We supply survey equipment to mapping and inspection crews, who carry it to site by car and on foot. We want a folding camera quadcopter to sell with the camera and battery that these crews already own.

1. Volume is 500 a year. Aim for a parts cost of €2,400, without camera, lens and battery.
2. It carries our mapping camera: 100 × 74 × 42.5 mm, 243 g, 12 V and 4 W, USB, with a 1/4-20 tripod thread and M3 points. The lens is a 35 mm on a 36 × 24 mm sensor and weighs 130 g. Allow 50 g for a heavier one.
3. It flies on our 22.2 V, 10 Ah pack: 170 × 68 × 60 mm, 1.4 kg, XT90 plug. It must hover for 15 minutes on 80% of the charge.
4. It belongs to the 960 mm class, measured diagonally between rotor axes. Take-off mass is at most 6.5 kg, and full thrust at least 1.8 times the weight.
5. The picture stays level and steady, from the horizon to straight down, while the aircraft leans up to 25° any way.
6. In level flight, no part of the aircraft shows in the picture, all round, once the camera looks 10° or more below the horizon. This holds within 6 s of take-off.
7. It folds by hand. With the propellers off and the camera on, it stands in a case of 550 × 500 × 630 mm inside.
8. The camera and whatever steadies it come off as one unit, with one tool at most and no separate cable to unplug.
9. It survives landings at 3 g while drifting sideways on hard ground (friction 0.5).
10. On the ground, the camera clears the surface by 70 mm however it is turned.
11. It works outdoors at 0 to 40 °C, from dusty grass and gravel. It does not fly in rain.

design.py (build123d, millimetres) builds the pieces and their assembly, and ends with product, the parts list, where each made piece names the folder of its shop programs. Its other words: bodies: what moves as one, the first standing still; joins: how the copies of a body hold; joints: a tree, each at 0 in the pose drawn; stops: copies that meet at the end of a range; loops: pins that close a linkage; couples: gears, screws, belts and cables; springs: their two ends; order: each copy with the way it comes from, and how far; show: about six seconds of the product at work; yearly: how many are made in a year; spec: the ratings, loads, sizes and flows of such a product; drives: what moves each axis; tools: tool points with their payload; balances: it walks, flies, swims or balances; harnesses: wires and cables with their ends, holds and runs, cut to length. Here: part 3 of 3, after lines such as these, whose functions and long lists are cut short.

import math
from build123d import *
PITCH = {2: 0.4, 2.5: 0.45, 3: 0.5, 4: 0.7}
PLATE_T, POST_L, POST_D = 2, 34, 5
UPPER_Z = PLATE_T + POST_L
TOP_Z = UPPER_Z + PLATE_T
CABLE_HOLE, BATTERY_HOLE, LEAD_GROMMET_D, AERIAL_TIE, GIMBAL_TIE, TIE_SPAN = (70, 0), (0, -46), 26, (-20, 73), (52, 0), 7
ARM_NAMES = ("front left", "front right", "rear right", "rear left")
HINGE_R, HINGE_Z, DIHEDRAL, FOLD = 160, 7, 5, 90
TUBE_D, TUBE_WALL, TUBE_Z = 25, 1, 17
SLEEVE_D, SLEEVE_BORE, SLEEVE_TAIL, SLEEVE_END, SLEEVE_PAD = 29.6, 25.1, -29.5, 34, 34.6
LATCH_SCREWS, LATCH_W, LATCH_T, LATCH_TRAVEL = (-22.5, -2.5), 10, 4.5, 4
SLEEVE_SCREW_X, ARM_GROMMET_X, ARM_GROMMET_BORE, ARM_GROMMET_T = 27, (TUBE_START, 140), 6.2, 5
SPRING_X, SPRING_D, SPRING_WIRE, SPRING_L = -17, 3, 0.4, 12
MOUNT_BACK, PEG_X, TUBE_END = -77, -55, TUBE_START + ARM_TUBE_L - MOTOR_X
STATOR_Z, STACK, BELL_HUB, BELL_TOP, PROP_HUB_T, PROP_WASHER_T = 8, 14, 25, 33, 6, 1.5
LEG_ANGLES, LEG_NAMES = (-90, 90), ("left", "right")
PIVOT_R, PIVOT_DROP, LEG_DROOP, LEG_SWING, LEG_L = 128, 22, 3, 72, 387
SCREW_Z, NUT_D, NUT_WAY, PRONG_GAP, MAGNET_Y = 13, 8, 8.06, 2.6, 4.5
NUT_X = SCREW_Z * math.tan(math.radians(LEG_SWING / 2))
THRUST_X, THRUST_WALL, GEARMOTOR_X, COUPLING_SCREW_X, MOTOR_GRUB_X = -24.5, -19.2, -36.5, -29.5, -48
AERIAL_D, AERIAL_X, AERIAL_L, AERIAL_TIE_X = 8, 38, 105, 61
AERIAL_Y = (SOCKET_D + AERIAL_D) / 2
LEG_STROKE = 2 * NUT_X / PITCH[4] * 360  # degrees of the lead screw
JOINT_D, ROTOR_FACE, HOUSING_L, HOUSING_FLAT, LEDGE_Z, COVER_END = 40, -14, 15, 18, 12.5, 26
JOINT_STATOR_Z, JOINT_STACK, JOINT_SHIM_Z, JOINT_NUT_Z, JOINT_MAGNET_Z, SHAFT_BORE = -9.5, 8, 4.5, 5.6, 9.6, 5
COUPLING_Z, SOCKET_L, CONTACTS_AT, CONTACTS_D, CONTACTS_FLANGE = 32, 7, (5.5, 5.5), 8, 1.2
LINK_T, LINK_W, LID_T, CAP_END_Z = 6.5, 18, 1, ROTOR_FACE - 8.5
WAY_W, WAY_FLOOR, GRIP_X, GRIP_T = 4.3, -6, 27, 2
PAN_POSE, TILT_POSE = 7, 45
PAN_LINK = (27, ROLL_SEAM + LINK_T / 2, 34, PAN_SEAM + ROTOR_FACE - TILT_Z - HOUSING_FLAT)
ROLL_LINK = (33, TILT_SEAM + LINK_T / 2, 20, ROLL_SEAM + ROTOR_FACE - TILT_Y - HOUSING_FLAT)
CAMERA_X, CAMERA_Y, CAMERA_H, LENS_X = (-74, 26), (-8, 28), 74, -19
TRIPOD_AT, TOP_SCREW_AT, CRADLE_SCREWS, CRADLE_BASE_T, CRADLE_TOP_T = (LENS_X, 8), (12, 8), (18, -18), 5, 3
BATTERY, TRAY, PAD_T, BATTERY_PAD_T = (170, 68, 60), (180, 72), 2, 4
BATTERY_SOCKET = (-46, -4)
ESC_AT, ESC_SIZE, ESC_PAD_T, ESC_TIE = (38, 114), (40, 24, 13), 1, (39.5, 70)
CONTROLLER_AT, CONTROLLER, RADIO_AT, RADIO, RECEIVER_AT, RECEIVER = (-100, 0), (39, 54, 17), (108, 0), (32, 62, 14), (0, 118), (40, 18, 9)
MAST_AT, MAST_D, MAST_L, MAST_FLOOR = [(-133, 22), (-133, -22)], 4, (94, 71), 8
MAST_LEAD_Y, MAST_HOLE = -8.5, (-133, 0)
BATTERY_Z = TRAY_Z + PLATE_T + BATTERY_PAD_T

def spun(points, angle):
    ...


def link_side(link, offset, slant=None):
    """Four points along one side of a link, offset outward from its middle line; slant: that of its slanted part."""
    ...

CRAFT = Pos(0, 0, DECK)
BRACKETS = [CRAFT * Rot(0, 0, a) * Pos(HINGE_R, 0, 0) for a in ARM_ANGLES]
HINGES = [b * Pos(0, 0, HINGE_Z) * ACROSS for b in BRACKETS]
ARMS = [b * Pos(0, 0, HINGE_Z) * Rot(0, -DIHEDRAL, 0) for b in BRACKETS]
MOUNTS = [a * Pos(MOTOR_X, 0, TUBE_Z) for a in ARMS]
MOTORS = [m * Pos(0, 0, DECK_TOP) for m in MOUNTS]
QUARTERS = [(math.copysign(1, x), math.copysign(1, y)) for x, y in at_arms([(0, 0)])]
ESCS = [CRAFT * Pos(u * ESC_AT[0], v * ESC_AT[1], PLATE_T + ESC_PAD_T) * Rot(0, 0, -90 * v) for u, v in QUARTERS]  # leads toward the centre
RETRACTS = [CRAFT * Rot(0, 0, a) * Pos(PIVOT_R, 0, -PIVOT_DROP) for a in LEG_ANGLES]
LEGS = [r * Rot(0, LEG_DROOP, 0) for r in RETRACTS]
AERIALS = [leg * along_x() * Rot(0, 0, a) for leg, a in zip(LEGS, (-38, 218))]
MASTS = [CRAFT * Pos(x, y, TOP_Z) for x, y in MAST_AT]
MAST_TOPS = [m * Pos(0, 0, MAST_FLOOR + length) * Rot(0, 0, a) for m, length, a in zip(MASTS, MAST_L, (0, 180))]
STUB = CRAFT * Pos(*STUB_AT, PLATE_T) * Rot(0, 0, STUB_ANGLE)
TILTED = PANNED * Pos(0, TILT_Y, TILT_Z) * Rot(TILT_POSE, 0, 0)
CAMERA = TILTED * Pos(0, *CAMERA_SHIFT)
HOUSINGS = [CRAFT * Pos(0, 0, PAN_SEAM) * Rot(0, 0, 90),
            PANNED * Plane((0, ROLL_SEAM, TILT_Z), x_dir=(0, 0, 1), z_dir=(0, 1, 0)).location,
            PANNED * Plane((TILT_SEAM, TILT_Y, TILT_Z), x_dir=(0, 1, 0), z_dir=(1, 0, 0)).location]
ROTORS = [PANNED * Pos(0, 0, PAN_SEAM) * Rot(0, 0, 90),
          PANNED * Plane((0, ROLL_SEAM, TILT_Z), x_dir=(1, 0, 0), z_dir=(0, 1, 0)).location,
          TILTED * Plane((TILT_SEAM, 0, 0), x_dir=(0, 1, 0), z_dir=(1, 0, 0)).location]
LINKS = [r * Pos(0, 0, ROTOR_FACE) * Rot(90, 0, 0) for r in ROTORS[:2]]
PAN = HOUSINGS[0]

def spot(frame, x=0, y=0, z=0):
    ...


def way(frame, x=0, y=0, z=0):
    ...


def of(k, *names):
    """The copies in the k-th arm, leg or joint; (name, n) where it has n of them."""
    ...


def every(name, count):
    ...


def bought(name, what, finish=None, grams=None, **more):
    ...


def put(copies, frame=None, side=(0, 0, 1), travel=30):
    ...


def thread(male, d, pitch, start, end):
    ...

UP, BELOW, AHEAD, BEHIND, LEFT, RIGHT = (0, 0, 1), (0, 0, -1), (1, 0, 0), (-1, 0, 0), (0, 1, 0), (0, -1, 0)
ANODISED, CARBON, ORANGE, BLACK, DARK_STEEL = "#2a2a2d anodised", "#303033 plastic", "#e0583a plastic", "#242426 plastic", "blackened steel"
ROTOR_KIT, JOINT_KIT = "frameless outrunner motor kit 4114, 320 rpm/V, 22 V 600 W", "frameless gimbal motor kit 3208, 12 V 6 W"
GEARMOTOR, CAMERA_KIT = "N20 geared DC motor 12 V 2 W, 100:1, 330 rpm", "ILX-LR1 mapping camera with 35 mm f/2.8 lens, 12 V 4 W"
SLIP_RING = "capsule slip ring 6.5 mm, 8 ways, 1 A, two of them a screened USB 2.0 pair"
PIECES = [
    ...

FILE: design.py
    bought("Tripod screw", "button head screw 1/4-20 UNC x 3/8", "stainless steel", 4, threads=[thread(True, 6.35, 1.27, [0, 0, 0], [0, 0, -9.5])]),
    bought("Motor stator", ROTOR_KIT, "copper", 94), bought("Motor magnets", ROTOR_KIT, "steel", 31),
    bought("Joint stator", JOINT_KIT, "copper", 31), bought("Joint magnets", JOINT_KIT, "steel", 14),
    bought("Encoder magnet", "diametric samarium-cobalt ring magnet 12 x 7 x 2.5, 1.08 T", "nickel", 1.5),  # 41 to 100 mT at the encoder
    bought("Gearmotor", GEARMOTOR, "steel", 9), bought("Gearmotor shaft", GEARMOTOR, "steel", 0.6),
    bought("Slip ring", SLIP_RING, BLACK, 2), bought("Slip ring rotor", SLIP_RING, BLACK, 0.5),
    bought("Spring contacts", "keyed spring-pin connector for USB 2.0, 8 ways, 2 A, 1 mm stroke", BLACK, 1),
    bought("Contact pads", "keyed pad connector for USB 2.0, 8 ways, 2 A", BLACK, 0.5),
    bought("Speed controller", "brushless speed controller 40 A, 6 cells, with motor brake, finned heat sink and MR30 socket", ANODISED, 24),
    bought("Rail grommet", "rubber grommet 9.5 x 13 x 6", "black rubber", material="rubber"),
    bought("Catch cord", "stainless steel wire rope 1 x 120 with crimp ferrule", "stainless steel", 1, material="stainless steel 304", flexible=True),
    bought("Aerial", "stick aerial 2.4 GHz with coaxial lead", "#4a4540 plastic", 6),
    bought("Stub aerial", "self-adhesive dipole aerial 2.4 GHz with coaxial lead", "#4a4540 plastic", 2),
    bought("Lead grommet", "split rubber grommet 11 x 26 x 2", "black rubber", material="rubber"),
    bought("Aerial tie", "cable tie 3 x 150", BLACK, material="PA6", flexible=True),
    bought("Battery strap", "hook-and-loop strap 20 x 350", "black fabric", material="fabric"),
    bought("Battery", "lithium polymer pack 22.2 V 10 Ah with protection, thermistor and anti-spark XT90 socket", "#77797c plastic", 1400),
    bought("Flight controller", "flight controller with gyroscopes, accelerometers and barometer, 5 V 3 W", "#8a8d92 plastic", 42),
    bought("Video radio", "video and telemetry radio 2.4 GHz with USB camera host, 12 V 4 W", "aluminium", 55),
    bought("Receiver", "control receiver 2.4 GHz, 5 V 0.5 W", BLACK, 8),
    bought("Satellite receiver", "satellite receiver with compass and arming button, 5 V 1 W", BLACK, 32),
    bought("Camera", CAMERA_KIT, "#2c2d30 paint", 243, threads=[thread(False, 6.35, 1.27, [*TRIPOD_AT, -CAMERA_H / 2], [*TRIPOD_AT, 6.5 - CAMERA_H / 2]),
                                                                thread(False, 3, 0.5, [*TOP_SCREW_AT, CAMERA_H / 2], [*TOP_SCREW_AT, CAMERA_H / 2 - 5])]),
    bought("Lens", CAMERA_KIT, "#222224 paint", 130),
]

bodies, joins, joints, stops, loops, couples, springs, drives, arm_steps, leg_steps, joint_steps = {"frame": ["Lower plate-1"]}, *([] for _ in range(10))
MOUNT_COPIES = every("Orange motor mount", 2) + every("Black motor mount", 2)
CAP_COPIES = every("Orange mount cap", 2) + every("Black mount cap", 2)
PROPELLERS = ["Propeller CW-1", "Propeller CCW-1", "Propeller CW-2", "Propeller CCW-2"]


# Every screw and plain nut on a metal thread is fitted with medium threadlocker, which is not listed as a join
# Boards, pads and boxes listed as glued sit on insulating adhesive tape, and peel off for service
def join(how, base, copies):
    joins.extend([copy, base, how] for copy in copies)


for k, name in enumerate(ARM_NAMES):
    n, arm, motor, hinge = k + 1, ARMS[k], MOTORS[k], HINGES[k]
    outers, inners = (of(k, f"Base bearing {ring}", f"Motor bearing {ring}") for ring in ("outer", "inner"))
    buffers, screws, grommets = of(k, ("Fold buffer", 2)), of(k, ("Mount screw", 4)), of(k, ("Arm grommet", 2))
    bodies[f"{name} arm"] = [MOUNT_COPIES[k], CAP_COPIES[k], *outers, *buffers, *screws, *grommets, *of(
        k, "Root sleeve", "Sleeve screw", "Fold pin", "Latch guide", "Latch spring", ("Latch screw", 2), "Arm tube", ("Cap insert", 2),
        ("Mount insert", 2), ("Nose insert", 2), ("Motor screw", 4), "Motor base", "Motor stator")]
    bodies[f"{name} latch"] = of(k, "Latch")
    bodies[f"{name} rotor"] = [PROPELLERS[k], *inners, *of(
        k, "Motor bell", "Motor magnets", "Motor shaft", "Motor spacer", "Motor clip", "Propeller washer", ("Propeller screw", 2))]
    join("press", f"Hinge bracket-{n}", of(k, "Keeper pin"))
    join("glue", f"Arm tube-{n}", of(k, "Root sleeve"))
    join("press", f"Arm tube-{n}", grommets)
    join("press", f"Fold pin-{n}", [f"Root sleeve-{n}", *buffers])
    # Mount and cap clamp the tube until their ears meet, with no join listed; their knurled inserts are melted in
    join("press", CAP_COPIES[k], of(k, ("Cap insert", 2)))
    join("press", MOUNT_COPIES[k], of(k, ("Mount insert", 2), ("Nose insert", 2)))
    join("press", f"Motor base-{n}", outers)
    join("glue", f"Motor base-{n}", of(k, "Motor stator"))
    join("glue", f"Motor bell-{n}", of(k, "Motor magnets"))
    join("press", f"Motor shaft-{n}", [f"Motor bell-{n}", *inners])  # the rings are a push fit between spacer and clip
    joints += [
        {"name": f"{name} fold", "type": "hinge", "on": "frame", "moves": f"{name} arm", "at": spot(hinge), "axis": way(hinge, *UP), "range": [0, FOLD],
         "after": {f"{name} latch": LATCH_TRAVEL}, "holds_by": of(k, "Latch", "Keeper pin"), "lifted": True},
        {"name": f"{name} latch", "type": "slide", "on": f"{name} arm", "moves": f"{name} latch", "at": spot(arm, SPRING_X, 0, SLEEVE_PAD + LATCH_T / 2),
         "axis": way(arm, *AHEAD), "range": [0, LATCH_TRAVEL]},
        {"name": f"{name} rotor", "type": "hinge", "on": f"{name} arm", "moves": f"{name} rotor", "at": spot(motor, z=STATOR_Z), "axis": way(motor, *UP)}]
    stops += [{"joint": f"{name} fold", "at": 0, "between": of(k, "Root sleeve", "Hinge bracket")},
              {"joint": f"{name} fold", "at": FOLD, "between": [buffers[0], f"Hinge bracket-{n}"]},
              *[{"joint": f"{name} latch", "at": at, "between": of(k, "Latch", "Latch guide")} for at in (0, LATCH_TRAVEL)]]
    springs.append({"copy": f"Latch spring-{n}", "from": [f"{name} latch", spot(arm, SPRING_X, 0, SLEEVE_PAD + LATCH_T / 2)],
                    "to": [f"{name} arm", spot(arm, SPRING_X + SPRING_L, 0, SLEEVE_PAD + LATCH_T / 2)]})
    drives.append({"joint": f"{name} rotor", "by": of(k, "Motor stator", "Motor magnets"), "rated": 0.48, "peak": 0.8, "speed": 36000})  # hover takes 0.365
    arm_steps += [
        {"group": f"bell {n}", "steps": [put(f"Motor bell-{n}"), put(f"Motor shaft-{n}", motor, UP, 40), put(f"Motor magnets-{n}", motor, BELOW),
                                         put(f"Motor spacer-{n}", motor, BELOW, 40)]},
        {"group": f"motor {n}", "steps": [
            put(f"Motor base-{n}"), put([outers[1], inners[1]], motor, BELOW), put(f"Motor stator-{n}", motor),
            put(f"@bell {n}", motor, UP, 40),  # a tube through the empty lower seat backs the upper bearing's inner ring
            put([outers[0], inners[0]], motor, BELOW),  # by a flat ram on both rings, with the base gripped and the shaft's collar on an anvil
            put(f"Motor clip-{n}", motor, BEHIND)]},
        {"group": f"mount {n}", "steps": [put(MOUNT_COPIES[k]), put(of(k, ("Nose insert", 2)), arm, BELOW), put(of(k, ("Mount insert", 2)), arm),
                                          put(f"@motor {n}", arm), put(of(k, ("Motor screw", 4)), arm, BELOW)]},
        {"group": f"cap {n}", "steps": [put(CAP_COPIES[k]), put(of(k, ("Cap insert", 2)), arm, BELOW)]},
        {"group": f"arm {n}", "steps": [
            put(f"Arm tube-{n}"), put(grommets[1], arm, AHEAD, 150), put(grommets[0], arm, BEHIND),
            put(f"Root sleeve-{n}", arm, BEHIND, 50), put(f"Sleeve screw-{n}", arm, BELOW),
            put(f"Latch-{n}", arm), put(f"Latch spring-{n}", arm), put(f"Latch guide-{n}", arm), put(of(k, ("Latch screw", 2)), arm),
            put(f"@mount {n}", arm), put(f"@cap {n}", arm, BELOW), put(screws[:2], arm), put(screws[2:], arm, BELOW)]},
        put(f"@arm {n}", BRACKETS[k], AHEAD, 60), put(of(k, ("Thrust washer", 2)), BRACKETS[k], (1, 0, -0.2), 20), put(f"Hinge pin-{n}", hinge, BELOW, 46),
        put(f"Hinge clip-{n}", BRACKETS[k], AHEAD, 15), put(f"Fold pin-{n}", hinge, BELOW, 42), put(buffers[0], hinge, BELOW, 8), put(buffers[1], hinge, UP, 8)]

for k, name in enumerate(LEG_NAMES):
    n, retract, leg = k + 1, RETRACTS[k], LEGS[k]
    bolts, nuts, halves = of(k, ("Leg bolt", 3)), of(k, ("Leg nut", 3)), of(k, ("Tee half", 2))
    bodies[f"{name} leg"] = [*of(k, "Trunnion", "Pivot bush", "Leg tube", "Skid", "Orange skid cap", "Grey skid cap", "Aerial", "Aerial tie"), *bolts, *nuts, *halves]
    bodies[f"{name} nut"] = of(k, "Travel nut", "Limit magnet")
    bodies[f"{name} screw"] = of(k, "Lead screw", "Gearmotor shaft", "Coupling set screw", "Screw bearing inner")
    join("glue", f"Retract housing-{n}", of(k, "Screw bearing outer"))  # with retaining compound; the seat's shoulder takes the thrust
    join("glue", f"Retract housing-{n}", of(k, "Retract board"))
    join("press", f"Lead screw-{n}", of(k, "Screw bearing inner"))  # a push fit against the collar
    join("glue", f"Travel nut-{n}", of(k, "Limit magnet"))
    join("press", f"Trunnion-{n}", of(k, "Pivot bush"))
    join("glue", f"Skid-{n}", halves)
    join("press", f"Skid-{n}", of(k, "Orange skid cap", "Grey skid cap"))
    joins += [[f"Aerial tie-{n}", copy, "tie"] for copy in of(k, "Aerial", "Trunnion")]
    joints += [
        {"name": f"{name} leg", "type": "hinge", "on": "frame", "moves": f"{name} leg", "at": spot(retract), "axis": way(retract, *LEFT), "range": [0, LEG_SWING],
         "lifted": True},
        {"name": f"{name} nut", "type": "slide", "on": "frame", "moves": f"{name} nut", "at": spot(retract, -NUT_X, 0, SCREW_Z), "axis": way(retract, *AHEAD)},
        {"name": f"{name} screw", "type": "hinge", "on": "frame", "moves": f"{name} screw", "at": spot(retract, THRUST_X, 0, SCREW_Z), "axis": way(retract, *BEHIND),
         "range": [0, LEG_STROKE]}]
    loops.append({"between": [f"{name} leg", f"{name} nut"], "type": "slot", "at": spot(retract, -NUT_X, 0, SCREW_Z), "axis": way(retract, *LEFT),
                  "along": way(retract, -NUT_X, 0, SCREW_Z)})
    couples.append({"follows": f"{name} nut", "drive": f"{name} screw", "ratio": PITCH[4] / 360, "between": of(k, "Travel nut", "Lead screw")})
    drives.append({"joint": f"{name} screw", "by": of(k, "Gearmotor", "Gearmotor shaft"), "rated": 0.03, "peak": 0.1, "speed": 1980})  # 1 N m at the leg; the screw locks itself
    leg_steps += [
        {"group": f"trunnion {n}", "steps": [put(f"Trunnion-{n}"), put(f"Pivot bush-{n}", leg, LEFT)]},
        {"group": f"screw {n}", "steps": [put(f"Lead screw-{n}"),  # stands on its hub, while a tube presses on the inner ring
                                          put(of(k, "Screw bearing outer", "Screw bearing inner"), retract, AHEAD, 50)]},
        {"group": f"drive {n}", "steps": [put(of(k, "Gearmotor", "Gearmotor shaft")), put(f"@screw {n}", retract, AHEAD), put(f"Coupling set screw-{n}", retract)]},
        {"group": f"nut {n}", "steps": [put(f"Travel nut-{n}"), put(f"Limit magnet-{n}", retract)]},
        {"group": f"retract {n}", "steps": [
            put(f"Retract housing-{n}"), put(f"@trunnion {n}", retract, (0.5, 0, -1), 45),
            put(f"Pivot pin-{n}", retract, RIGHT), put(f"Pivot clip-{n}", retract, BEHIND), put(f"@nut {n}", retract, LEFT),
            put(f"@drive {n}", retract, BEHIND, 100), put(f"Thrust plate-{n}", retract),  # the motor runs its screw into the free-turning thread of the nut
            put(f"Gearmotor set screw-{n}", retract, RIGHT), put(f"Retract board-{n}", retract)]},
        put(f"@retract {n}", retract, BELOW), put(of(k, ("Retract screw", 4)), retract, BELOW), put(of(k, ("Retract nut", 2)), retract),
        {"group": f"leg {n}", "steps": [put(halves[1]), put(f"Leg tube-{n}", leg), put(f"Skid-{n}", leg), put(halves[0], leg), put(bolts[1:], leg, BELOW, 40),
                                        put(nuts[1:], leg), put(f"Orange skid cap-{n}", CRAFT, BEHIND, 40), put(f"Grey skid cap-{n}", CRAFT, AHEAD, 40)]},
        put(f"@leg {n}", leg, AHEAD, 50), put(bolts[0], leg, BELOW, 40), put(nuts[0], leg), put(f"Aerial-{n}", AERIALS[k], LEFT),
        {"put": [f"Aerial tie-{n}"], "in_place": "tied"}]

GIMBAL = [("pan", "frame", "pan arm", [-320 - PAN_POSE, 320 - PAN_POSE]), ("roll", "pan arm", "roll arm", [-45, 45]),
          ("tilt", "roll arm", "cradle", [-30 - TILT_POSE, 120 - TILT_POSE])]  # the camera still looks straight down while the craft leans
for k, (name, carrier, link, travel) in enumerate(GIMBAL):
    n, housing = k + 1, HOUSINGS[k]
    outers, inners = of(k, ("Joint bearing outer", 2)), of(k, ("Joint bearing inner", 2))
    thin, washer = of(k, ("Thin shim", 2)), (*every("Stop washer", 2), "Tilt stop washer-1")[k]
    pins = of(k - 1, ("Stop pin", 2)) if k else []  # pan has a slip ring, and needs none
    bodies[carrier] += pins
    bodies[carrier] += [*outers, *of(k, "Joint housing", "Joint stator", "Preload spring", "Joint board", ("Board screw", 2))]
    bodies[link] = [*inners, *thin, washer, *of(
        k, "Joint rotor", "Joint magnets", "Hollow shaft", "Thick shim", "Joint spacer", "Shaft nut", "Encoder magnet", ("Rotor screw", 4))]
    join("press", f"Joint housing-{n}", outers[:1])
    join("glue", f"Joint housing-{n}", outers[1:])  # it slides until the wave spring has preloaded the pair, and the compound sets it there
    join("glue", f"Joint housing-{n}", of(k, "Joint stator") + pins)
    join("glue", f"Joint rotor-{n}", of(k, "Joint magnets"))
    join("glue", f"Hollow shaft-{n}", of(k, "Joint rotor", "Encoder magnet"))  # the nut clamps rotor, inner rings and stop washer
    joints.append({"name": name, "type": "hinge", "on": carrier, "moves": link, "at": spot(housing), "axis": way(housing, *UP), "range": travel})
    drives.append({"joint": name, "by": of(k, "Joint stator", "Joint magnets"), "rated": 0.1, "peak": 0.2, "speed": 120})  # 6 W; 23 W for a second
    joint_steps += [
        {"group": f"{name} rotor", "steps": [put(f"Joint rotor-{n}"), put(f"Hollow shaft-{n}", housing, BELOW), put(f"Joint magnets-{n}", housing),
                                             put(f"Thick shim-{n}", housing), put(thin[0], housing)]},
        {"group": f"{name} joint", "steps": [
            put(f"Joint housing-{n}"), put([outers[0], inners[0]], housing), put(f"Joint spacer-{n}", housing), put(f"Preload spring-{n}", housing),
            put([outers[1], inners[1]], housing), put(f"Joint stator-{n}", housing, BELOW), put(f"@{name} rotor", housing, BELOW),
            *[put(copy, housing) for copy in (*pins, thin[1], washer, *of(k, "Shaft nut", "Encoder magnet", "Joint board"))],
            put(of(k, ("Board screw", 2)), housing)]}]
for k, name in enumerate(("Pan", "Roll")):
    bodies[f"{name.lower()} arm"] += [f"{name} arm-1", f"{name} lid-1", *of(k, "Cable grip", "Cable bush", "Slide cap", "Thumb screw", "Slide stop screw", "Tail screw",
                                                                        ("Lid screw", 3), ("Foot screw", 2), "Joint cover", ("Cover screw", 2))]
    join("glue", f"{name} arm-1", of(k, "Cable grip"))  # with silicone adhesive
    join("glue", f"Joint housing-{k + 2}", of(k, "Cable bush"))
bodies["pan arm"].append("Slip ring rotor-1")
bodies["cradle"] += of(0, "Sensor housing", "Sensor board", "Cradle", ("Cradle screw", 2), "Camera", "Lens", "Tripod screw", "Camera screw",
                       "Camera pad", ("Housing screw", 2))
join("glue", "Cradle-1", ["Camera pad-1"])
join("glue", "Sensor housing-1", ["Sensor board-1"])
join("glue", "Joint board-1", ["Slip ring-1"])
join("glue", "Hollow shaft-1", ["Slip ring rotor-1"])
join("glue", "Coupling socket-1", ["Spring contacts-1"])
join("glue", "Coupling plug-1", ["Contact pads-1"])
join("press", "Coupling plug-1", every("Coupling dowel", 2))
join("snap", "Upper damper plate-1", every("Damper ball", 16))
join("snap", "Lower damper plate-1", every("Damper ball", 16))
join("press", "Rail-1", ["Rail grommet-3", "Rail grommet-4"])
join("press", "Rail-2", ["Rail grommet-1", "Rail grommet-2"])
joins += [of(k, "Rail grommet", "Rail hanger") + ["snap"] for k in range(4)] + [of(k, "Rail clamp", "Rail") + ["clamp"] for k in range(2)]
joins += [of(k, "Catch cord", "Rail") + ["tie"] for k in range(2)]
join("glue", "Lower plate-1", [*every("Controller pad", 2), "Receiver-1", "Stub aerial-1"])
join("snap", "Upper plate-1", ["Lead grommet-1"])
join("glue", "Controller pad-1", ["Flight controller-1"])
join("glue", "Controller pad-2", ["Video radio-1"])
join("glue", "Lower plate-1", every("ESC pad", 4))  # with acrylic tape for 120 C, on both primed faces of the pad
joins += [of(k, "Speed controller", "ESC pad") + ["glue"] for k in range(4)]
join("glue", "Battery tray-1", ["Battery pad-1"])
joins += [[strap, copy, "tie"] for strap in every("Battery strap", 2) for copy in ("Battery-1", "Battery tray-1")]
MAST_COPIES = ["Long mast-1", "Short mast-1"]
for k, mast in enumerate(MAST_COPIES):
    join("glue", mast, of(k, "Mast foot", "Mast head"))
    joins.append(of(k, "Satellite receiver", "Mast head") + ["glue"])

ORDER = [
    put("Lower plate-1"), put(every("Post", 20), CRAFT), put(every("Lower post screw", 16), CRAFT, BELOW),
    *[step for k in range(4) for step in (
        {"group": f"bracket {k + 1}", "steps": [put(of(k, "Hinge bracket")), put(of(k, "Keeper pin"), BRACKETS[k], LEFT, 45)]}, put(f"@bracket {k + 1}", CRAFT),
        {"group": f"hanger {k + 1}", "steps": [put(of(k, "Rail hanger")), put(of(k, "Rail grommet"), CRAFT, AHEAD)]}, put(f"@hanger {k + 1}", CRAFT, BELOW))],
    put(every("Bracket screw", 8), CRAFT, BELOW), put(every("Hanger screw", 8), CRAFT),
    put(every("Power screw", 4), CRAFT, BELOW), put(every("Power spacer", 4), CRAFT), put("Power board-1", CRAFT), put(every("Power nut", 4), CRAFT),
    put(every("Controller pad", 2), CRAFT), put(["Flight controller-1", "Video radio-1", "Receiver-1", "Stub aerial-1"], CRAFT),
    *leg_steps, put(every("ESC pad", 4), CRAFT), put(every("Speed controller", 4), CRAFT), *arm_steps,
    {"group": "top", "steps": [put("Upper plate-1"), put(every("Mast foot", 2), CRAFT), put(every("Mast screw", 2), CRAFT, BELOW),
                               *[put(copy, CRAFT) for k in (1, 0) for copy in (MAST_COPIES[k], *of(k, "Mast head", "Satellite receiver"))]]},
    put("@top", CRAFT), put(every("Upper post screw", 16), CRAFT), put(every("Cheek screw", 16), CRAFT), put("Lead grommet-1", CRAFT, UP, 10),
    put(every("Tray spacer", 4), CRAFT), put("Battery tray-1", CRAFT), put(every("Tray screw", 4), CRAFT), put("Battery pad-1", CRAFT),
    {"group": "damper stage", "steps": [
        put("Coupling socket-1"), put("Spring contacts-1", CRAFT, BELOW), put("Lock ring-1", CRAFT), put(every("Standoff", 4), CRAFT),
        {"group": "damped plate", "steps": [put("Lower damper plate-1"), put(every("Control screw", 4), CRAFT, BELOW)]}, put("@damped plate", CRAFT),
        put(every("Standoff screw", 4), CRAFT), put(every("Control spacer", 4), CRAFT), put("Control board-1", CRAFT),
        put(every("Control nut", 4), CRAFT), put(every("Damper ball", 16), CRAFT),
        {"group": "carrier", "steps": [put("Upper damper plate-1"), put(every("Rail clamp", 2), CRAFT, BELOW), put(every("Tab screw", 6), CRAFT, BELOW),
                                       put(every("Tab nut", 6), CRAFT)]}, put("@carrier", CRAFT)]},
    put("@damper stage", CRAFT, BELOW, 60), put(every("Rail", 2), CRAFT, AHEAD, 280), put(every("Pinch screw", 4), CRAFT, BELOW),
    {"put": every("Catch cord", 2), "in_place": "tied"},
    *joint_steps,
    {"group": "pan unit", "steps": [put("@pan joint"), put(["Slip ring-1", "Slip ring rotor-1"], CRAFT)]},
    {"group": "gimbal", "steps": [
        put("@tilt joint"), {"group": "sensor", "steps": [put("Sensor housing-1"), put(every("Housing screw", 2), ROTORS[2], BEHIND), put("Sensor board-1", ROTORS[2])]},
        put("@sensor", ROTORS[2], BELOW), put(of(2, ("Rotor screw", 4)), ROTORS[2], BELOW),
        *[step for k, name, joint in ((1, "Roll", "@roll joint"), (0, "Pan", "@pan unit")) for step in (
            put(of(k, "Cable bush"), HOUSINGS[k + 1], AHEAD), put(f"{name} arm-1", HOUSINGS[k + 1], AHEAD),
            put(of(k, ("Foot screw", 2)), HOUSINGS[k + 1], AHEAD), put(of(k, "Cable grip"), LINKS[k], UP, 20), put(joint, ROTORS[k]),
            put(f"{name} lid-1", LINKS[k], UP, 15), put(of(k, ("Lid screw", 3)), LINKS[k], UP, 15), put(of(k, "Slide cap"), ROTORS[k], BELOW, 15),
            put(of(k, ("Rotor screw", 4)), ROTORS[k], BELOW, 15), put(of(k, "Thumb screw"), ROTORS[k], LEFT),
            put(of(k, "Slide stop screw"), LINKS[k], BELOW, 10), put(of(k, "Tail screw"), LINKS[k], BEHIND, 10),
            put(of(k, "Joint cover"), HOUSINGS[k + 1]), put(of(k, ("Cover screw", 2)), HOUSINGS[k + 1]))],
        {"group": "plug", "steps": [put("Coupling plug-1"), put("Contact pads-1", CRAFT), put(every("Coupling dowel", 2), CRAFT)]},
        put("@plug", CRAFT), put(every("Plug screw", 2), CRAFT),
        {"group": "cradle", "steps": [put("Cradle-1"), put("Camera pad-1", CAMERA, BELOW)]},
        put("@cradle", CAMERA, BEHIND), put(every("Cradle screw", 2), CAMERA, BEHIND), put(["Camera-1", "Lens-1"], CAMERA, RIGHT, 60),
        put("Tripod screw-1", CAMERA, BELOW, 12), put("Camera screw-1", CAMERA, UP, 12)]},
    put("@gimbal", CRAFT, BELOW), put("Ring screw-1", PAN, BEHIND, 15),
    put("Battery-1", CRAFT), {"put": every("Battery strap", 2), "in_place": "tied"},
    *[put(copies, MOTORS[k]) for k in range(4) for copies in (PROPELLERS[k], of(k, "Propeller washer"), of(k, ("Propeller screw", 2)))],
]


# Supplies. The battery's plug is the main switch; the arming button on a satellite receiver frees and stops the rotors (SAFETY in its lead).
#   22.2 V, 28 A in hover, 87 A peak: battery, XT90, shunt on the power board, an XT60 to each 40 A speed controller
#   Three converters on the power board have a fuse each, so that no fault of the payload reaches the legs, nor either of them the flight controller:
#   5 V, 1 A: U2 (F3, 0.75 A), to the flight controller (J10), through it to both satellite receivers, and to the receiver (F8, 0.5 A, J16)
#   12 V, 1.4 A: U1 (F1, 2 A), to gimbal and camera (F2, 2 A, J13); the camera has its own 0.75 A fuse on the sensor board
#   12 V, 0.8 A: U4 (F4, 2 A), to the video radio (J12) and the retracts (J14, J15), each behind 0.75 A (F5 to F7)
# Rotor motors: speed controller on the lower plate, three phase leads from its MR30 socket; throttle pulse from the flight controller through J11 and J6 to J9.
# Leg motors: bridge U1 of each retract board, two leads; its Hall switches see the nut's magnet at both ends.
# Gimbal motors: driver U1 of each joint board, three leads; its encoder U3 reads the ring magnet. One eight-way bus runs from the
#   control board through coupling, slip ring and hollow shafts to the three joint boards, the inertial sensor and the camera.
#   Its supply is doubled, for 2 A; the control board holds the three motors to 1 A between them, but for peaks of a second.
# Camera: live view and settings go by USB to the radio, over a screened twisted pair; the sensor board gives VBUS and the pull-up on CC.
#   Its U3 works FOCUS and TRIGGER and times EXPOSURE for the geotags, at the flight controller's command (GTX and GRX, then SCL and SDA).
def socket(board, ref, **more):
    return {"board": board, "ref": ref, **more}


def end(copy, by, frame, at, out, row=LEFT, **more):
    return {"on": copy, "by": by, "at": spot(frame, *at), "out": way(frame, *out), "row": way(frame, *row), **more}


def ring_end(copy, frame, at, out, radius):
    """A unit's eight leads, which leave it on a circle."""
    pins = {str(k + 1): spot(frame * Pos(*at), *spun([(radius, 0)], 45 * k)[0]) for k in range(8)}
    return end(copy, "lead", frame, at, out, pins=pins)


def stuck(copy, frame, at, along):
    return {"by": "tape", "on": copy, "at": spot(frame, *at), "along": way(frame, *along)}


def tied(at, along):
    return {"tie": "Lower plate-1", "at": spot(CRAFT, *at), "along": list(along)}


def led(frame, *points):
    return [spot(frame, *p) for p in points]


def straight(size, cores):
    """Pin to like pin from end a to end b; cores as (net, colour, amps)."""
    return [[net, f"a.{k + 1}", f"b.{k + 1}", f"{size} {colour}", amps] for k, (net, colour, amps) in enumerate(cores)]


def signals(nets):
    colours = ("white", "yellow", "green", "blue", "orange", "grey", "violet", "brown", "pink", "white")
    return [(net, colour, 0.01) for net, colour in zip(nets.split(), colours)]


def fed(rail, amps, nets=""):
    return [(rail, "red", amps), ("GND", "black", amps), *signals(nets)]


def doubled(rail, nets):
    return [(rail, "red", 0.7)] * 2 + [("GND", "black", 0.7)] * 2 + signals(nets)


def usb_pair(cable, plus, minus, to="b"):
    """The camera's data lines, each as its pins at both ends."""
    return [cable | {"from": "a", "to": to, "cores": [["DP", *map(str, plus), "green", 0.01], ["DM", *map(str, minus), "white", 0.01]]}]


def harness(name, after, a, b, run, wires, cover=None, usb=None, **holds):
    """usb: a data pair, on the two pins after the wires."""
    via, pin = ["a", *run, "b"], len(wires) + 1
    HARNESSES.append({"name": name, "after": after, "ends": {"a": a, "b": b}, "holds": holds, "runs": [{"via": via, "cover": cover} if cover else via], "wires": wires,
                      "cables": usb_pair(usb, (pin, pin), (pin + 1, pin + 1)) if usb else []})


SCREENED = {"kind": "2x0.05 screened twisted pair, 90 ohm", "d": 1.4}  # its screen is grounded at each plug, which is not listed
TWISTED = {"kind": "2x0.035 twisted pair torsion cable, 90 ohm", "d": 1.05}  # inside the gimbal, whose closed metal arms screen it
HARNESSES, FINE, LIGHT = [], "AWG30 PTFE", "AWG26 silicone"
BUS = straight(FINE, doubled("+12V", "SCL SDA"))
HUB, PLUG_Z = "Power board-1", BATTERY_Z + BATTERY[2] + 6.5
CONTROLLER_FRONT, CONTROLLER_BACK, RADIO_FRONT = CONTROLLER_AT[0] - CONTROLLER[0] / 2, CONTROLLER_AT[0] + CONTROLLER[0] / 2, RADIO_AT[0] - RADIO[0] / 2

harness("Battery lead", HUB, socket(HUB, "J1"), end("Battery-1", "XT90", CRAFT, (*BATTERY_SOCKET, PLUG_Z), AHEAD, after="Battery-1"),
        [29, "g", 128, *led(CRAFT, (0, -48, 85), (0, -40, 111), (-5, -12, 117))], straight("AWG10 silicone", fed("BAT", 32)), "braid",
        g={"by": "Lead grommet-1", "at": spot(CRAFT, *BATTERY_HOLE, UPPER_Z + PLATE_T / 2), "along": list(UP), "after": "Lead grommet-1"})
harness("Controller supply", "Flight controller-1", socket(HUB, "J10"), end("Flight controller-1", "JST GH 6", CRAFT, (CONTROLLER_BACK, 0, 9), AHEAD),
        [42, *led(CRAFT, (-52, 0, 21), (-66, 0, 12))], straight(LIGHT, [("+5V", "red", 0.5)] * 2 + signals("AMPS VOLTS") + [("GND", "black", 0.5)] * 2))
harness("Controller signals", "Flight controller-1", socket(HUB, "J11"), end("Flight controller-1", "JST GH 12", CRAFT, (CONTROLLER_BACK, 0, 16.5), AHEAD),
        [65, *led(CRAFT, (-36, 0, 28), (-52, 0, 29), (-68, 0, 20))],
        straight("AWG28 silicone", signals("M1 M2 M3 M4 GEAR SBUS RTX RRX GTX GRX") + [("GND", "black", 0.05)] * 2))
harness("Radio lead", "Video radio-1", socket(HUB, "J12", keyed="by length"), end("Video radio-1", "JST GH 6", CRAFT, (RADIO_FRONT, 8, 12), BEHIND),
        [50, *led(CRAFT, (54, 3, 22), (72, 8, 18))], straight(LIGHT, fed("RADIO", 0.35, "RTX RRX")), usb=SCREENED)
harness("Receiver lead", "Receiver-1", socket(HUB, "J16", keyed="by a coloured housing"),
        end("Receiver-1", "JST GH 3", CRAFT, (0, RECEIVER_AT[1] - RECEIVER[1] / 2, 6.5), RIGHT, AHEAD),
        [50, spot(CRAFT, -4, 52, 21), "t", 25], straight(LIGHT, fed("RECEIVER", 0.1, "SBUS")), t=stuck("Lower plate-1", CRAFT, (0, 82, 3.3), LEFT))
HARNESSES.append({
    "name": "Stub aerial lead", "after": "Stub aerial-1",
    "ends": {"a": end("Stub aerial-1", "lead", STUB, (2, -4, 1.2), RIGHT, AHEAD),
             "b": end("Receiver-1", "U.FL", CRAFT, (6 - RECEIVER[0] / 2, RECEIVER_AT[1], PLATE_T + RECEIVER[2]), UP, AHEAD, exit=list(RIGHT))},
    "holds": {"t1": stuck("Lower plate-1", CRAFT, (-116, 54, 2.7), AHEAD), "t2": stuck("Lower plate-1", CRAFT, (-30, 84, 2.7), (3, 1, 0))},
    "runs": [["a", 36, spot(CRAFT, -137, 53, 3), "t1", 100, spot(CRAFT, -82, 56, 3), "t2", 42, spot(CRAFT, -16, 98, 9), "b"]],
    "cables": [{"kind": "coax", "d": 1.13, "from": "a", "to": "b"}]})

for k, name in enumerate(ARM_NAMES):
    n, arm, mount, esc = k + 1, ARMS[k], MOUNTS[k], f"Speed controller-{k + 1}"
    (u, v), face = QUARTERS[k], ESC_SIZE[0] / 2
    tie = (u * ESC_TIE[0], v * ESC_TIE[1])
    HARNESSES.append({
        "name": f"{name} supply", "after": esc,
        "ends": {"power": socket(HUB, f"J{k + 2}"), "pulse": socket(HUB, f"J{k + 6}", keyed="by length"), "esc": end(esc, "lead", ESCS[k], (face, 0, 9.8), AHEAD, pitch=2.6)},
        "holds": {"y": {"at": spot(CRAFT, *tie, 12.6), "along": [0, v, 0]}},
        "runs": [["power", 34, "y"], ["pulse", (60, 70)[k % 2], spot(CRAFT, 32 * u, 44 * v, 21), "y"], ["y", 25, "esc"]],
        "wires": [["GND", "power.1", "esc.1", "AWG14 silicone black", 8], ["VBAT", "power.2", "esc.4", "AWG14 silicone red", 8],
                  [f"M{n}", "pulse.1", "esc.2", f"{LIGHT} white", 0.01], ["GND", "pulse.2", "esc.3", f"{LIGHT} black", 0.01]]})
    feeds, phases = (straight(f"AWG{size} silicone", [(phase, "black", 11) for phase in "UVW"]) for size in (16, 18))
    bullets, side = (TUBE_END + 7, 0, 0.4), 1 if name == "rear left" else -1  # each plug is sleeved in heat-shrink, which is not listed
    # Between the tie and the grommet a sleeved loop gives the length that the fold takes.
    loop = [*led(CRAFT, (47 * u, 54 * v, 6), (65 * u, 42 * v, 14), (75 * u, 57 * v, 20)), spot(BRACKETS[k], -42, 0, 15)]
    HARNESSES.append({
        "name": f"{name} phases", "after": f"Hinge clip-{n}",
        "ends": {"a": end(esc, "MR30", ESCS[k], (face, 0, 2.8), AHEAD),
                 "b": end(f"Arm tube-{n}", "bullet", mount, bullets, BEHIND, pitch=4.8, mates=f"{name} motor leads.a", fitted_in_place=True)},
        "holds": {"t": tied((*tie, 5.4), (0, -v, 0)),
                  **{hold: {"by": copy, "at": spot(arm, x + ARM_GROMMET_T / 2, 0, TUBE_Z), "along": way(arm, *AHEAD)}
                     for hold, copy, x in zip("gh", of(k, ("Arm grommet", 2)), ARM_GROMMET_X)}},
        "runs": [["a", 14.2, "t"], {"via": ["t", 136, *loop, "g"], "cover": "braid"}, ["g", 146.3, "h", 135, "b"]],
        "wires": feeds})
    harness(f"{name} motor leads", f"Motor screw-{4 * n}", end(MOUNT_COPIES[k], "bullet", mount, bullets, AHEAD, pitch=4.8, mates=f"{name} phases.b"),
            end(f"Motor stator-{n}", "lead", MOTORS[k], (18.5, 0, STATOR_Z - 2), (0.9, 0, -0.5), pitch=2.6),
            [86, *led(mount, (-9, 6 * side, -1), (3, 13 * side, -1.3), (17, 12 * side, -1.5), (27, 5 * side, -2.5), (34, 0, 1), (34, 0, 6), (28, 0, 9.5))], phases)

for k, name in enumerate(LEG_NAMES):
    n, retract, board, side = k + 1, RETRACTS[k], f"Retract board-{k + 1}", 2 * k - 1
    harness(f"{name} gearmotor leads", board, socket(board, "J2", out=way(retract, *BELOW)),
            end(f"Gearmotor-{n}", "lead", retract, (GEARMOTOR_X - 24, 0, SCREW_Z - 1), BEHIND, pitch=3.6), [11],
            straight("AWG28 silicone", [("MA", "red", 0.2), ("MB", "black", 0.2)]))
    harness(f"{name} retract lead", f"@retract {n}", socket(board, "J1"), socket(HUB, f"J{14 + k}", keyed="by a coloured housing"),
            [29, spot(CRAFT, 4, 44 * side, -5), "t", 85, *led(CRAFT, (38, 49 * side, -4), (42, 52 * side, 1), (36, 55 * side, 9), (18, 45 * side, 23))],
            straight(LIGHT, fed(f"+12V>LEG{n}", 0.2, "GEAR")), t=stuck("Lower plate-1", CRAFT, (22, 44 * side, -1.3), AHEAD))
    HARNESSES.append({
        "name": f"{name} aerial lead", "after": f"Aerial tie-{n}",
        "ends": {"a": end(f"Aerial-{n}", "lead", AERIALS[k], (0, AERIAL_Y, AERIAL_X), BELOW),
                 "b": end("Video radio-1", "U.FL", CRAFT, (RADIO_FRONT + 6, 24 * side, PLATE_T + PAD_T + RADIO[2]), UP, exit=list(BEHIND), keyed="either way works")},
        "holds": {"t1": tied((AERIAL_TIE[0], AERIAL_TIE[1] * side, -0.7), LEFT), "t2": stuck("Lower plate-1", CRAFT, (45, 9 * side, -0.7), AHEAD)},
        "runs": [["a", 105, *led(retract, (15, 17 * side, 2), (-15, 20 * side, 4)), "t1", 115, *led(CRAFT, (-17, 45 * side, -4), (5, 14 * side, -3)), "t2", 70,
                  *led(CRAFT, (60, 9 * side, -3), (71, 10 * side, 3), (78, 20 * side, 17)), "b"]],
        "cables": [{"kind": "coax", "d": 1.13, "from": "a", "to": "b"}]})

for k, (x, y) in enumerate(MAST_AT):
    harness(f"Satellite lead {k + 1}", "@top", end(f"Satellite receiver-{k + 1}", "lead", MAST_TOPS[k], (0, MAST_LEAD_Y, 2), BELOW, pitch=0.4),
            end("Flight controller-1", "JST GH 10", CRAFT, (CONTROLLER_FRONT, y / 2, 13), BEHIND, keyed="either way works", fitted_in_place=True),
            [MAST_L[k] - 29, "t", 76, *led(CRAFT, (x, 0.4 * y, TOP_Z), (x - 1, 0.45 * y, 19))],
            straight("AWG28 PTFE", [("+5V", "red", 0.2), *signals("TX RX SCL SDA SAFETY LAMP +3V3 BUZZER"), ("GND", "black", 0.2)]), "braid",  # Pixhawk GPS port
            t=stuck(MAST_COPIES[k], MASTS[k], (0, -math.copysign(3.8, y), 40), BELOW))

harness("Gimbal lead", "Pinch screw-4", socket(HUB, "J13", keyed="by length", after=HUB), socket("Control board-1", "J1"),
        [80, *led(CRAFT, (40, -4, 27), (56, -7, 26), (70, -2, 8), (67, 0, -3)), "t", 88, *led(CRAFT, (38, 0, -12), (36, 0, -42), (32, 0, -61))],
        straight(LIGHT, doubled("GIMBAL>+12V", "GTX GRX")), "braid", usb=SCREENED, t=tied((*GIMBAL_TIE, -2.4), BEHIND))
harness("Coupling lead", "Control board-1", socket("Control board-1", "J2"), ring_end("Spring contacts-1", PAN, (*CONTACTS_AT, COUPLING_Z + SOCKET_L), UP, 2.5),
        [48, *led(CRAFT, (-28, 1, -73), (-25, 9, -82), (-12, 11, -83))], BUS, usb=TWISTED)
harness("Pan lead", "Slip ring-1", socket("Joint board-1", "J1", keyed="either way works"), ring_end("Contact pads-1", PAN, (*CONTACTS_AT, COUPLING_Z - 3), BELOW, 2.5),
        [42, *led(PAN, (12, 1, 21), (10, -8, 22), (5, -6, 25), (6, 1, 25))], BUS, usb=TWISTED)
harness("Slip ring lead", "Slip ring-1", socket("Joint board-1", "J2", keyed="either way works"),
        ring_end("Slip ring-1", PAN, (0, 0, LEDGE_Z + 10), UP, 1.2), [20, spot(PAN, -4, -4, 27)], BUS, usb=TWISTED)
INTO_HOUSING = [(17, 0, 3.5), (13.5, 0, 7), (13.3, 0, 18), (11, 3.5, 23.3)]
INTO_SHAFT = [(-4, -4, 23.3), (0, 0, 17), (0, 0, ROTOR_FACE + 2)]
for k, (name, link) in enumerate((("Pan", PAN_LINK), ("Roll", ROLL_LINK))):
    start = socket("Joint board-2", "J2", keyed="either way works", fitted_in_place=True) if k else ring_end("Slip ring rotor-1", ROTORS[0], (0, 0, LEDGE_Z - 5), BELOW, 1.2)
    harness(f"{name} arm bus", ("@pan unit", "@roll joint")[k], start, socket(f"Joint board-{k + 2}", "J1", keyed="either way works", fitted_in_place=True),
            [(53, 83)[k], *led(HOUSINGS[k], *INTO_SHAFT[0 if k else 2:]), "g", (150, 116)[k],
             *led(LINKS[k], *[p[:2] for p in link_side(link, 0)[1:3]]), *led(HOUSINGS[k + 1], *INTO_HOUSING)],
            BUS, usb=TWISTED, g={"by": f"Cable grip-{k + 1}", "at": spot(LINKS[k], GRIP_X + GRIP_T / 2, -LINK_T / 2), "along": way(LINKS[k], *AHEAD)})
harness("Tilt bus", "Sensor board-1", socket("Joint board-3", "J2", keyed="either way works", fitted_in_place=True, after="@sensor"), socket("Sensor board-1", "J1"),
        [63, *led(HOUSINGS[2], *INTO_SHAFT)], BUS, usb=TWISTED)
for k, housing in enumerate(HOUSINGS):
    harness(f"{GIMBAL[k][0]} phases", f"Joint board-{k + 1}", socket(f"Joint board-{k + 1}", "J3", out=way(housing, *BELOW)),
            end(f"Joint stator-{k + 1}", "lead", housing, (-13.5, 0, JOINT_STATOR_Z + JOINT_STACK + 1), UP, pitch=2.5), [14],
            straight("AWG28 PTFE", [(phase, colour, 0.7) for phase, colour in zip("UVW", ("red", "yellow", "blue"))]), "sleeve")
HARNESSES.append({
    "name": "Camera lead", "after": "Sensor board-1",
    "ends": {"a": socket("Sensor board-1", "J2"), "power": end("Camera-1", "Micro-Fit 2x3", CAMERA, (14, CAMERA_Y[1], -14), LEFT, UP, after="Camera-1"),
             "usb": end("Camera-1", "USB-C", CAMERA, (14, CAMERA_Y[1], 10), LEFT, UP, after="Camera-1")},
    "holds": {"y": {"at": spot(TILTED, 34, 36, 0), "along": way(CAMERA, *LEFT)}},
    "runs": [{"via": ["a", 21, "y"], "cover": "shrink"}, ["y", 36, spot(CAMERA, 24, 44, -9), "power"], ["y", 46, *led(CAMERA, (30, 50, 4), (21, 56, 8)), "usb"]],
    "wires": [[net, f"a.{k + 1}", to, f"AWG28 PTFE {colour}", amps] for k, (net, to, colour, amps) in enumerate([
        ("CAMERA", "power.1", "red", 0.35), ("GND", "power.2", "black", 0.35), ("FOCUS", "power.4", "yellow", 0.01), ("TRIGGER", "power.5", "blue", 0.01),
        ("EXPOSURE", "power.6", "grey", 0.01), ("VBUS", "usb.1", "orange", 0.01), ("GND", "usb.4", "black", 0.01), ("CC", "usb.5", "violet", 0.01)])],
    "cables": usb_pair(SCREENED, (9, 3), (10, 2), "usb")})  # the USB-C plug's solder pads: VBUS, D-, D+, GND, CC


def flying(turns, seconds, **moves):
    spin = {f"{name} rotor": 360 * turns * (1 if k % 2 else -1) for k, name in enumerate(ARM_NAMES)}
    return {"move": spin | {name.replace("_", " "): value for name, value in moves.items()}, "seconds": seconds, "steady": True}


product = {
    "name": "Folding camera quadcopter with retracting legs and three-axis gimbal",
    "yearly": 500,
    "pieces": {name: piece for entry in PIECES for name, piece in entry.items()},
    "bodies": bodies, "joins": joins, "joints": joints, "stops": stops, "loops": loops, "couples": couples, "springs": springs, "drives": drives,
    "tools": [{"on": "Camera-1", "at": spot(CAMERA), "payload_kg": 0.05}],
    "balances": True,
    "order": ORDER,
    "harnesses": HARNESSES,
    "show": [flying(3, 1.2, left_screw=LEG_STROKE, right_screw=LEG_STROKE, tilt=-TILT_POSE), flying(6, 1.2, left_screw=0, right_screw=0, pan=-97),
             flying(9, 1.2, pan=60, tilt=90 - TILT_POSE, roll=25), flying(12, 1.2, pan=230, tilt=-60, roll=-25), flying(15, 1.2, pan=0, tilt=0, roll=0)],
    "spec": {"grams": 5450, "volts": 22.2,
             "loads": [{"on": "Motor base-1", "newtons": 29, "way": way(MOTORS[0], *UP), "at": spot(MOTORS[0])},  # full thrust
                       {"joint": "front left fold", "newton_metres": 20}, {"joint": "left leg", "newton_metres": 8}]},  # arm lock; landing at 3 g
}
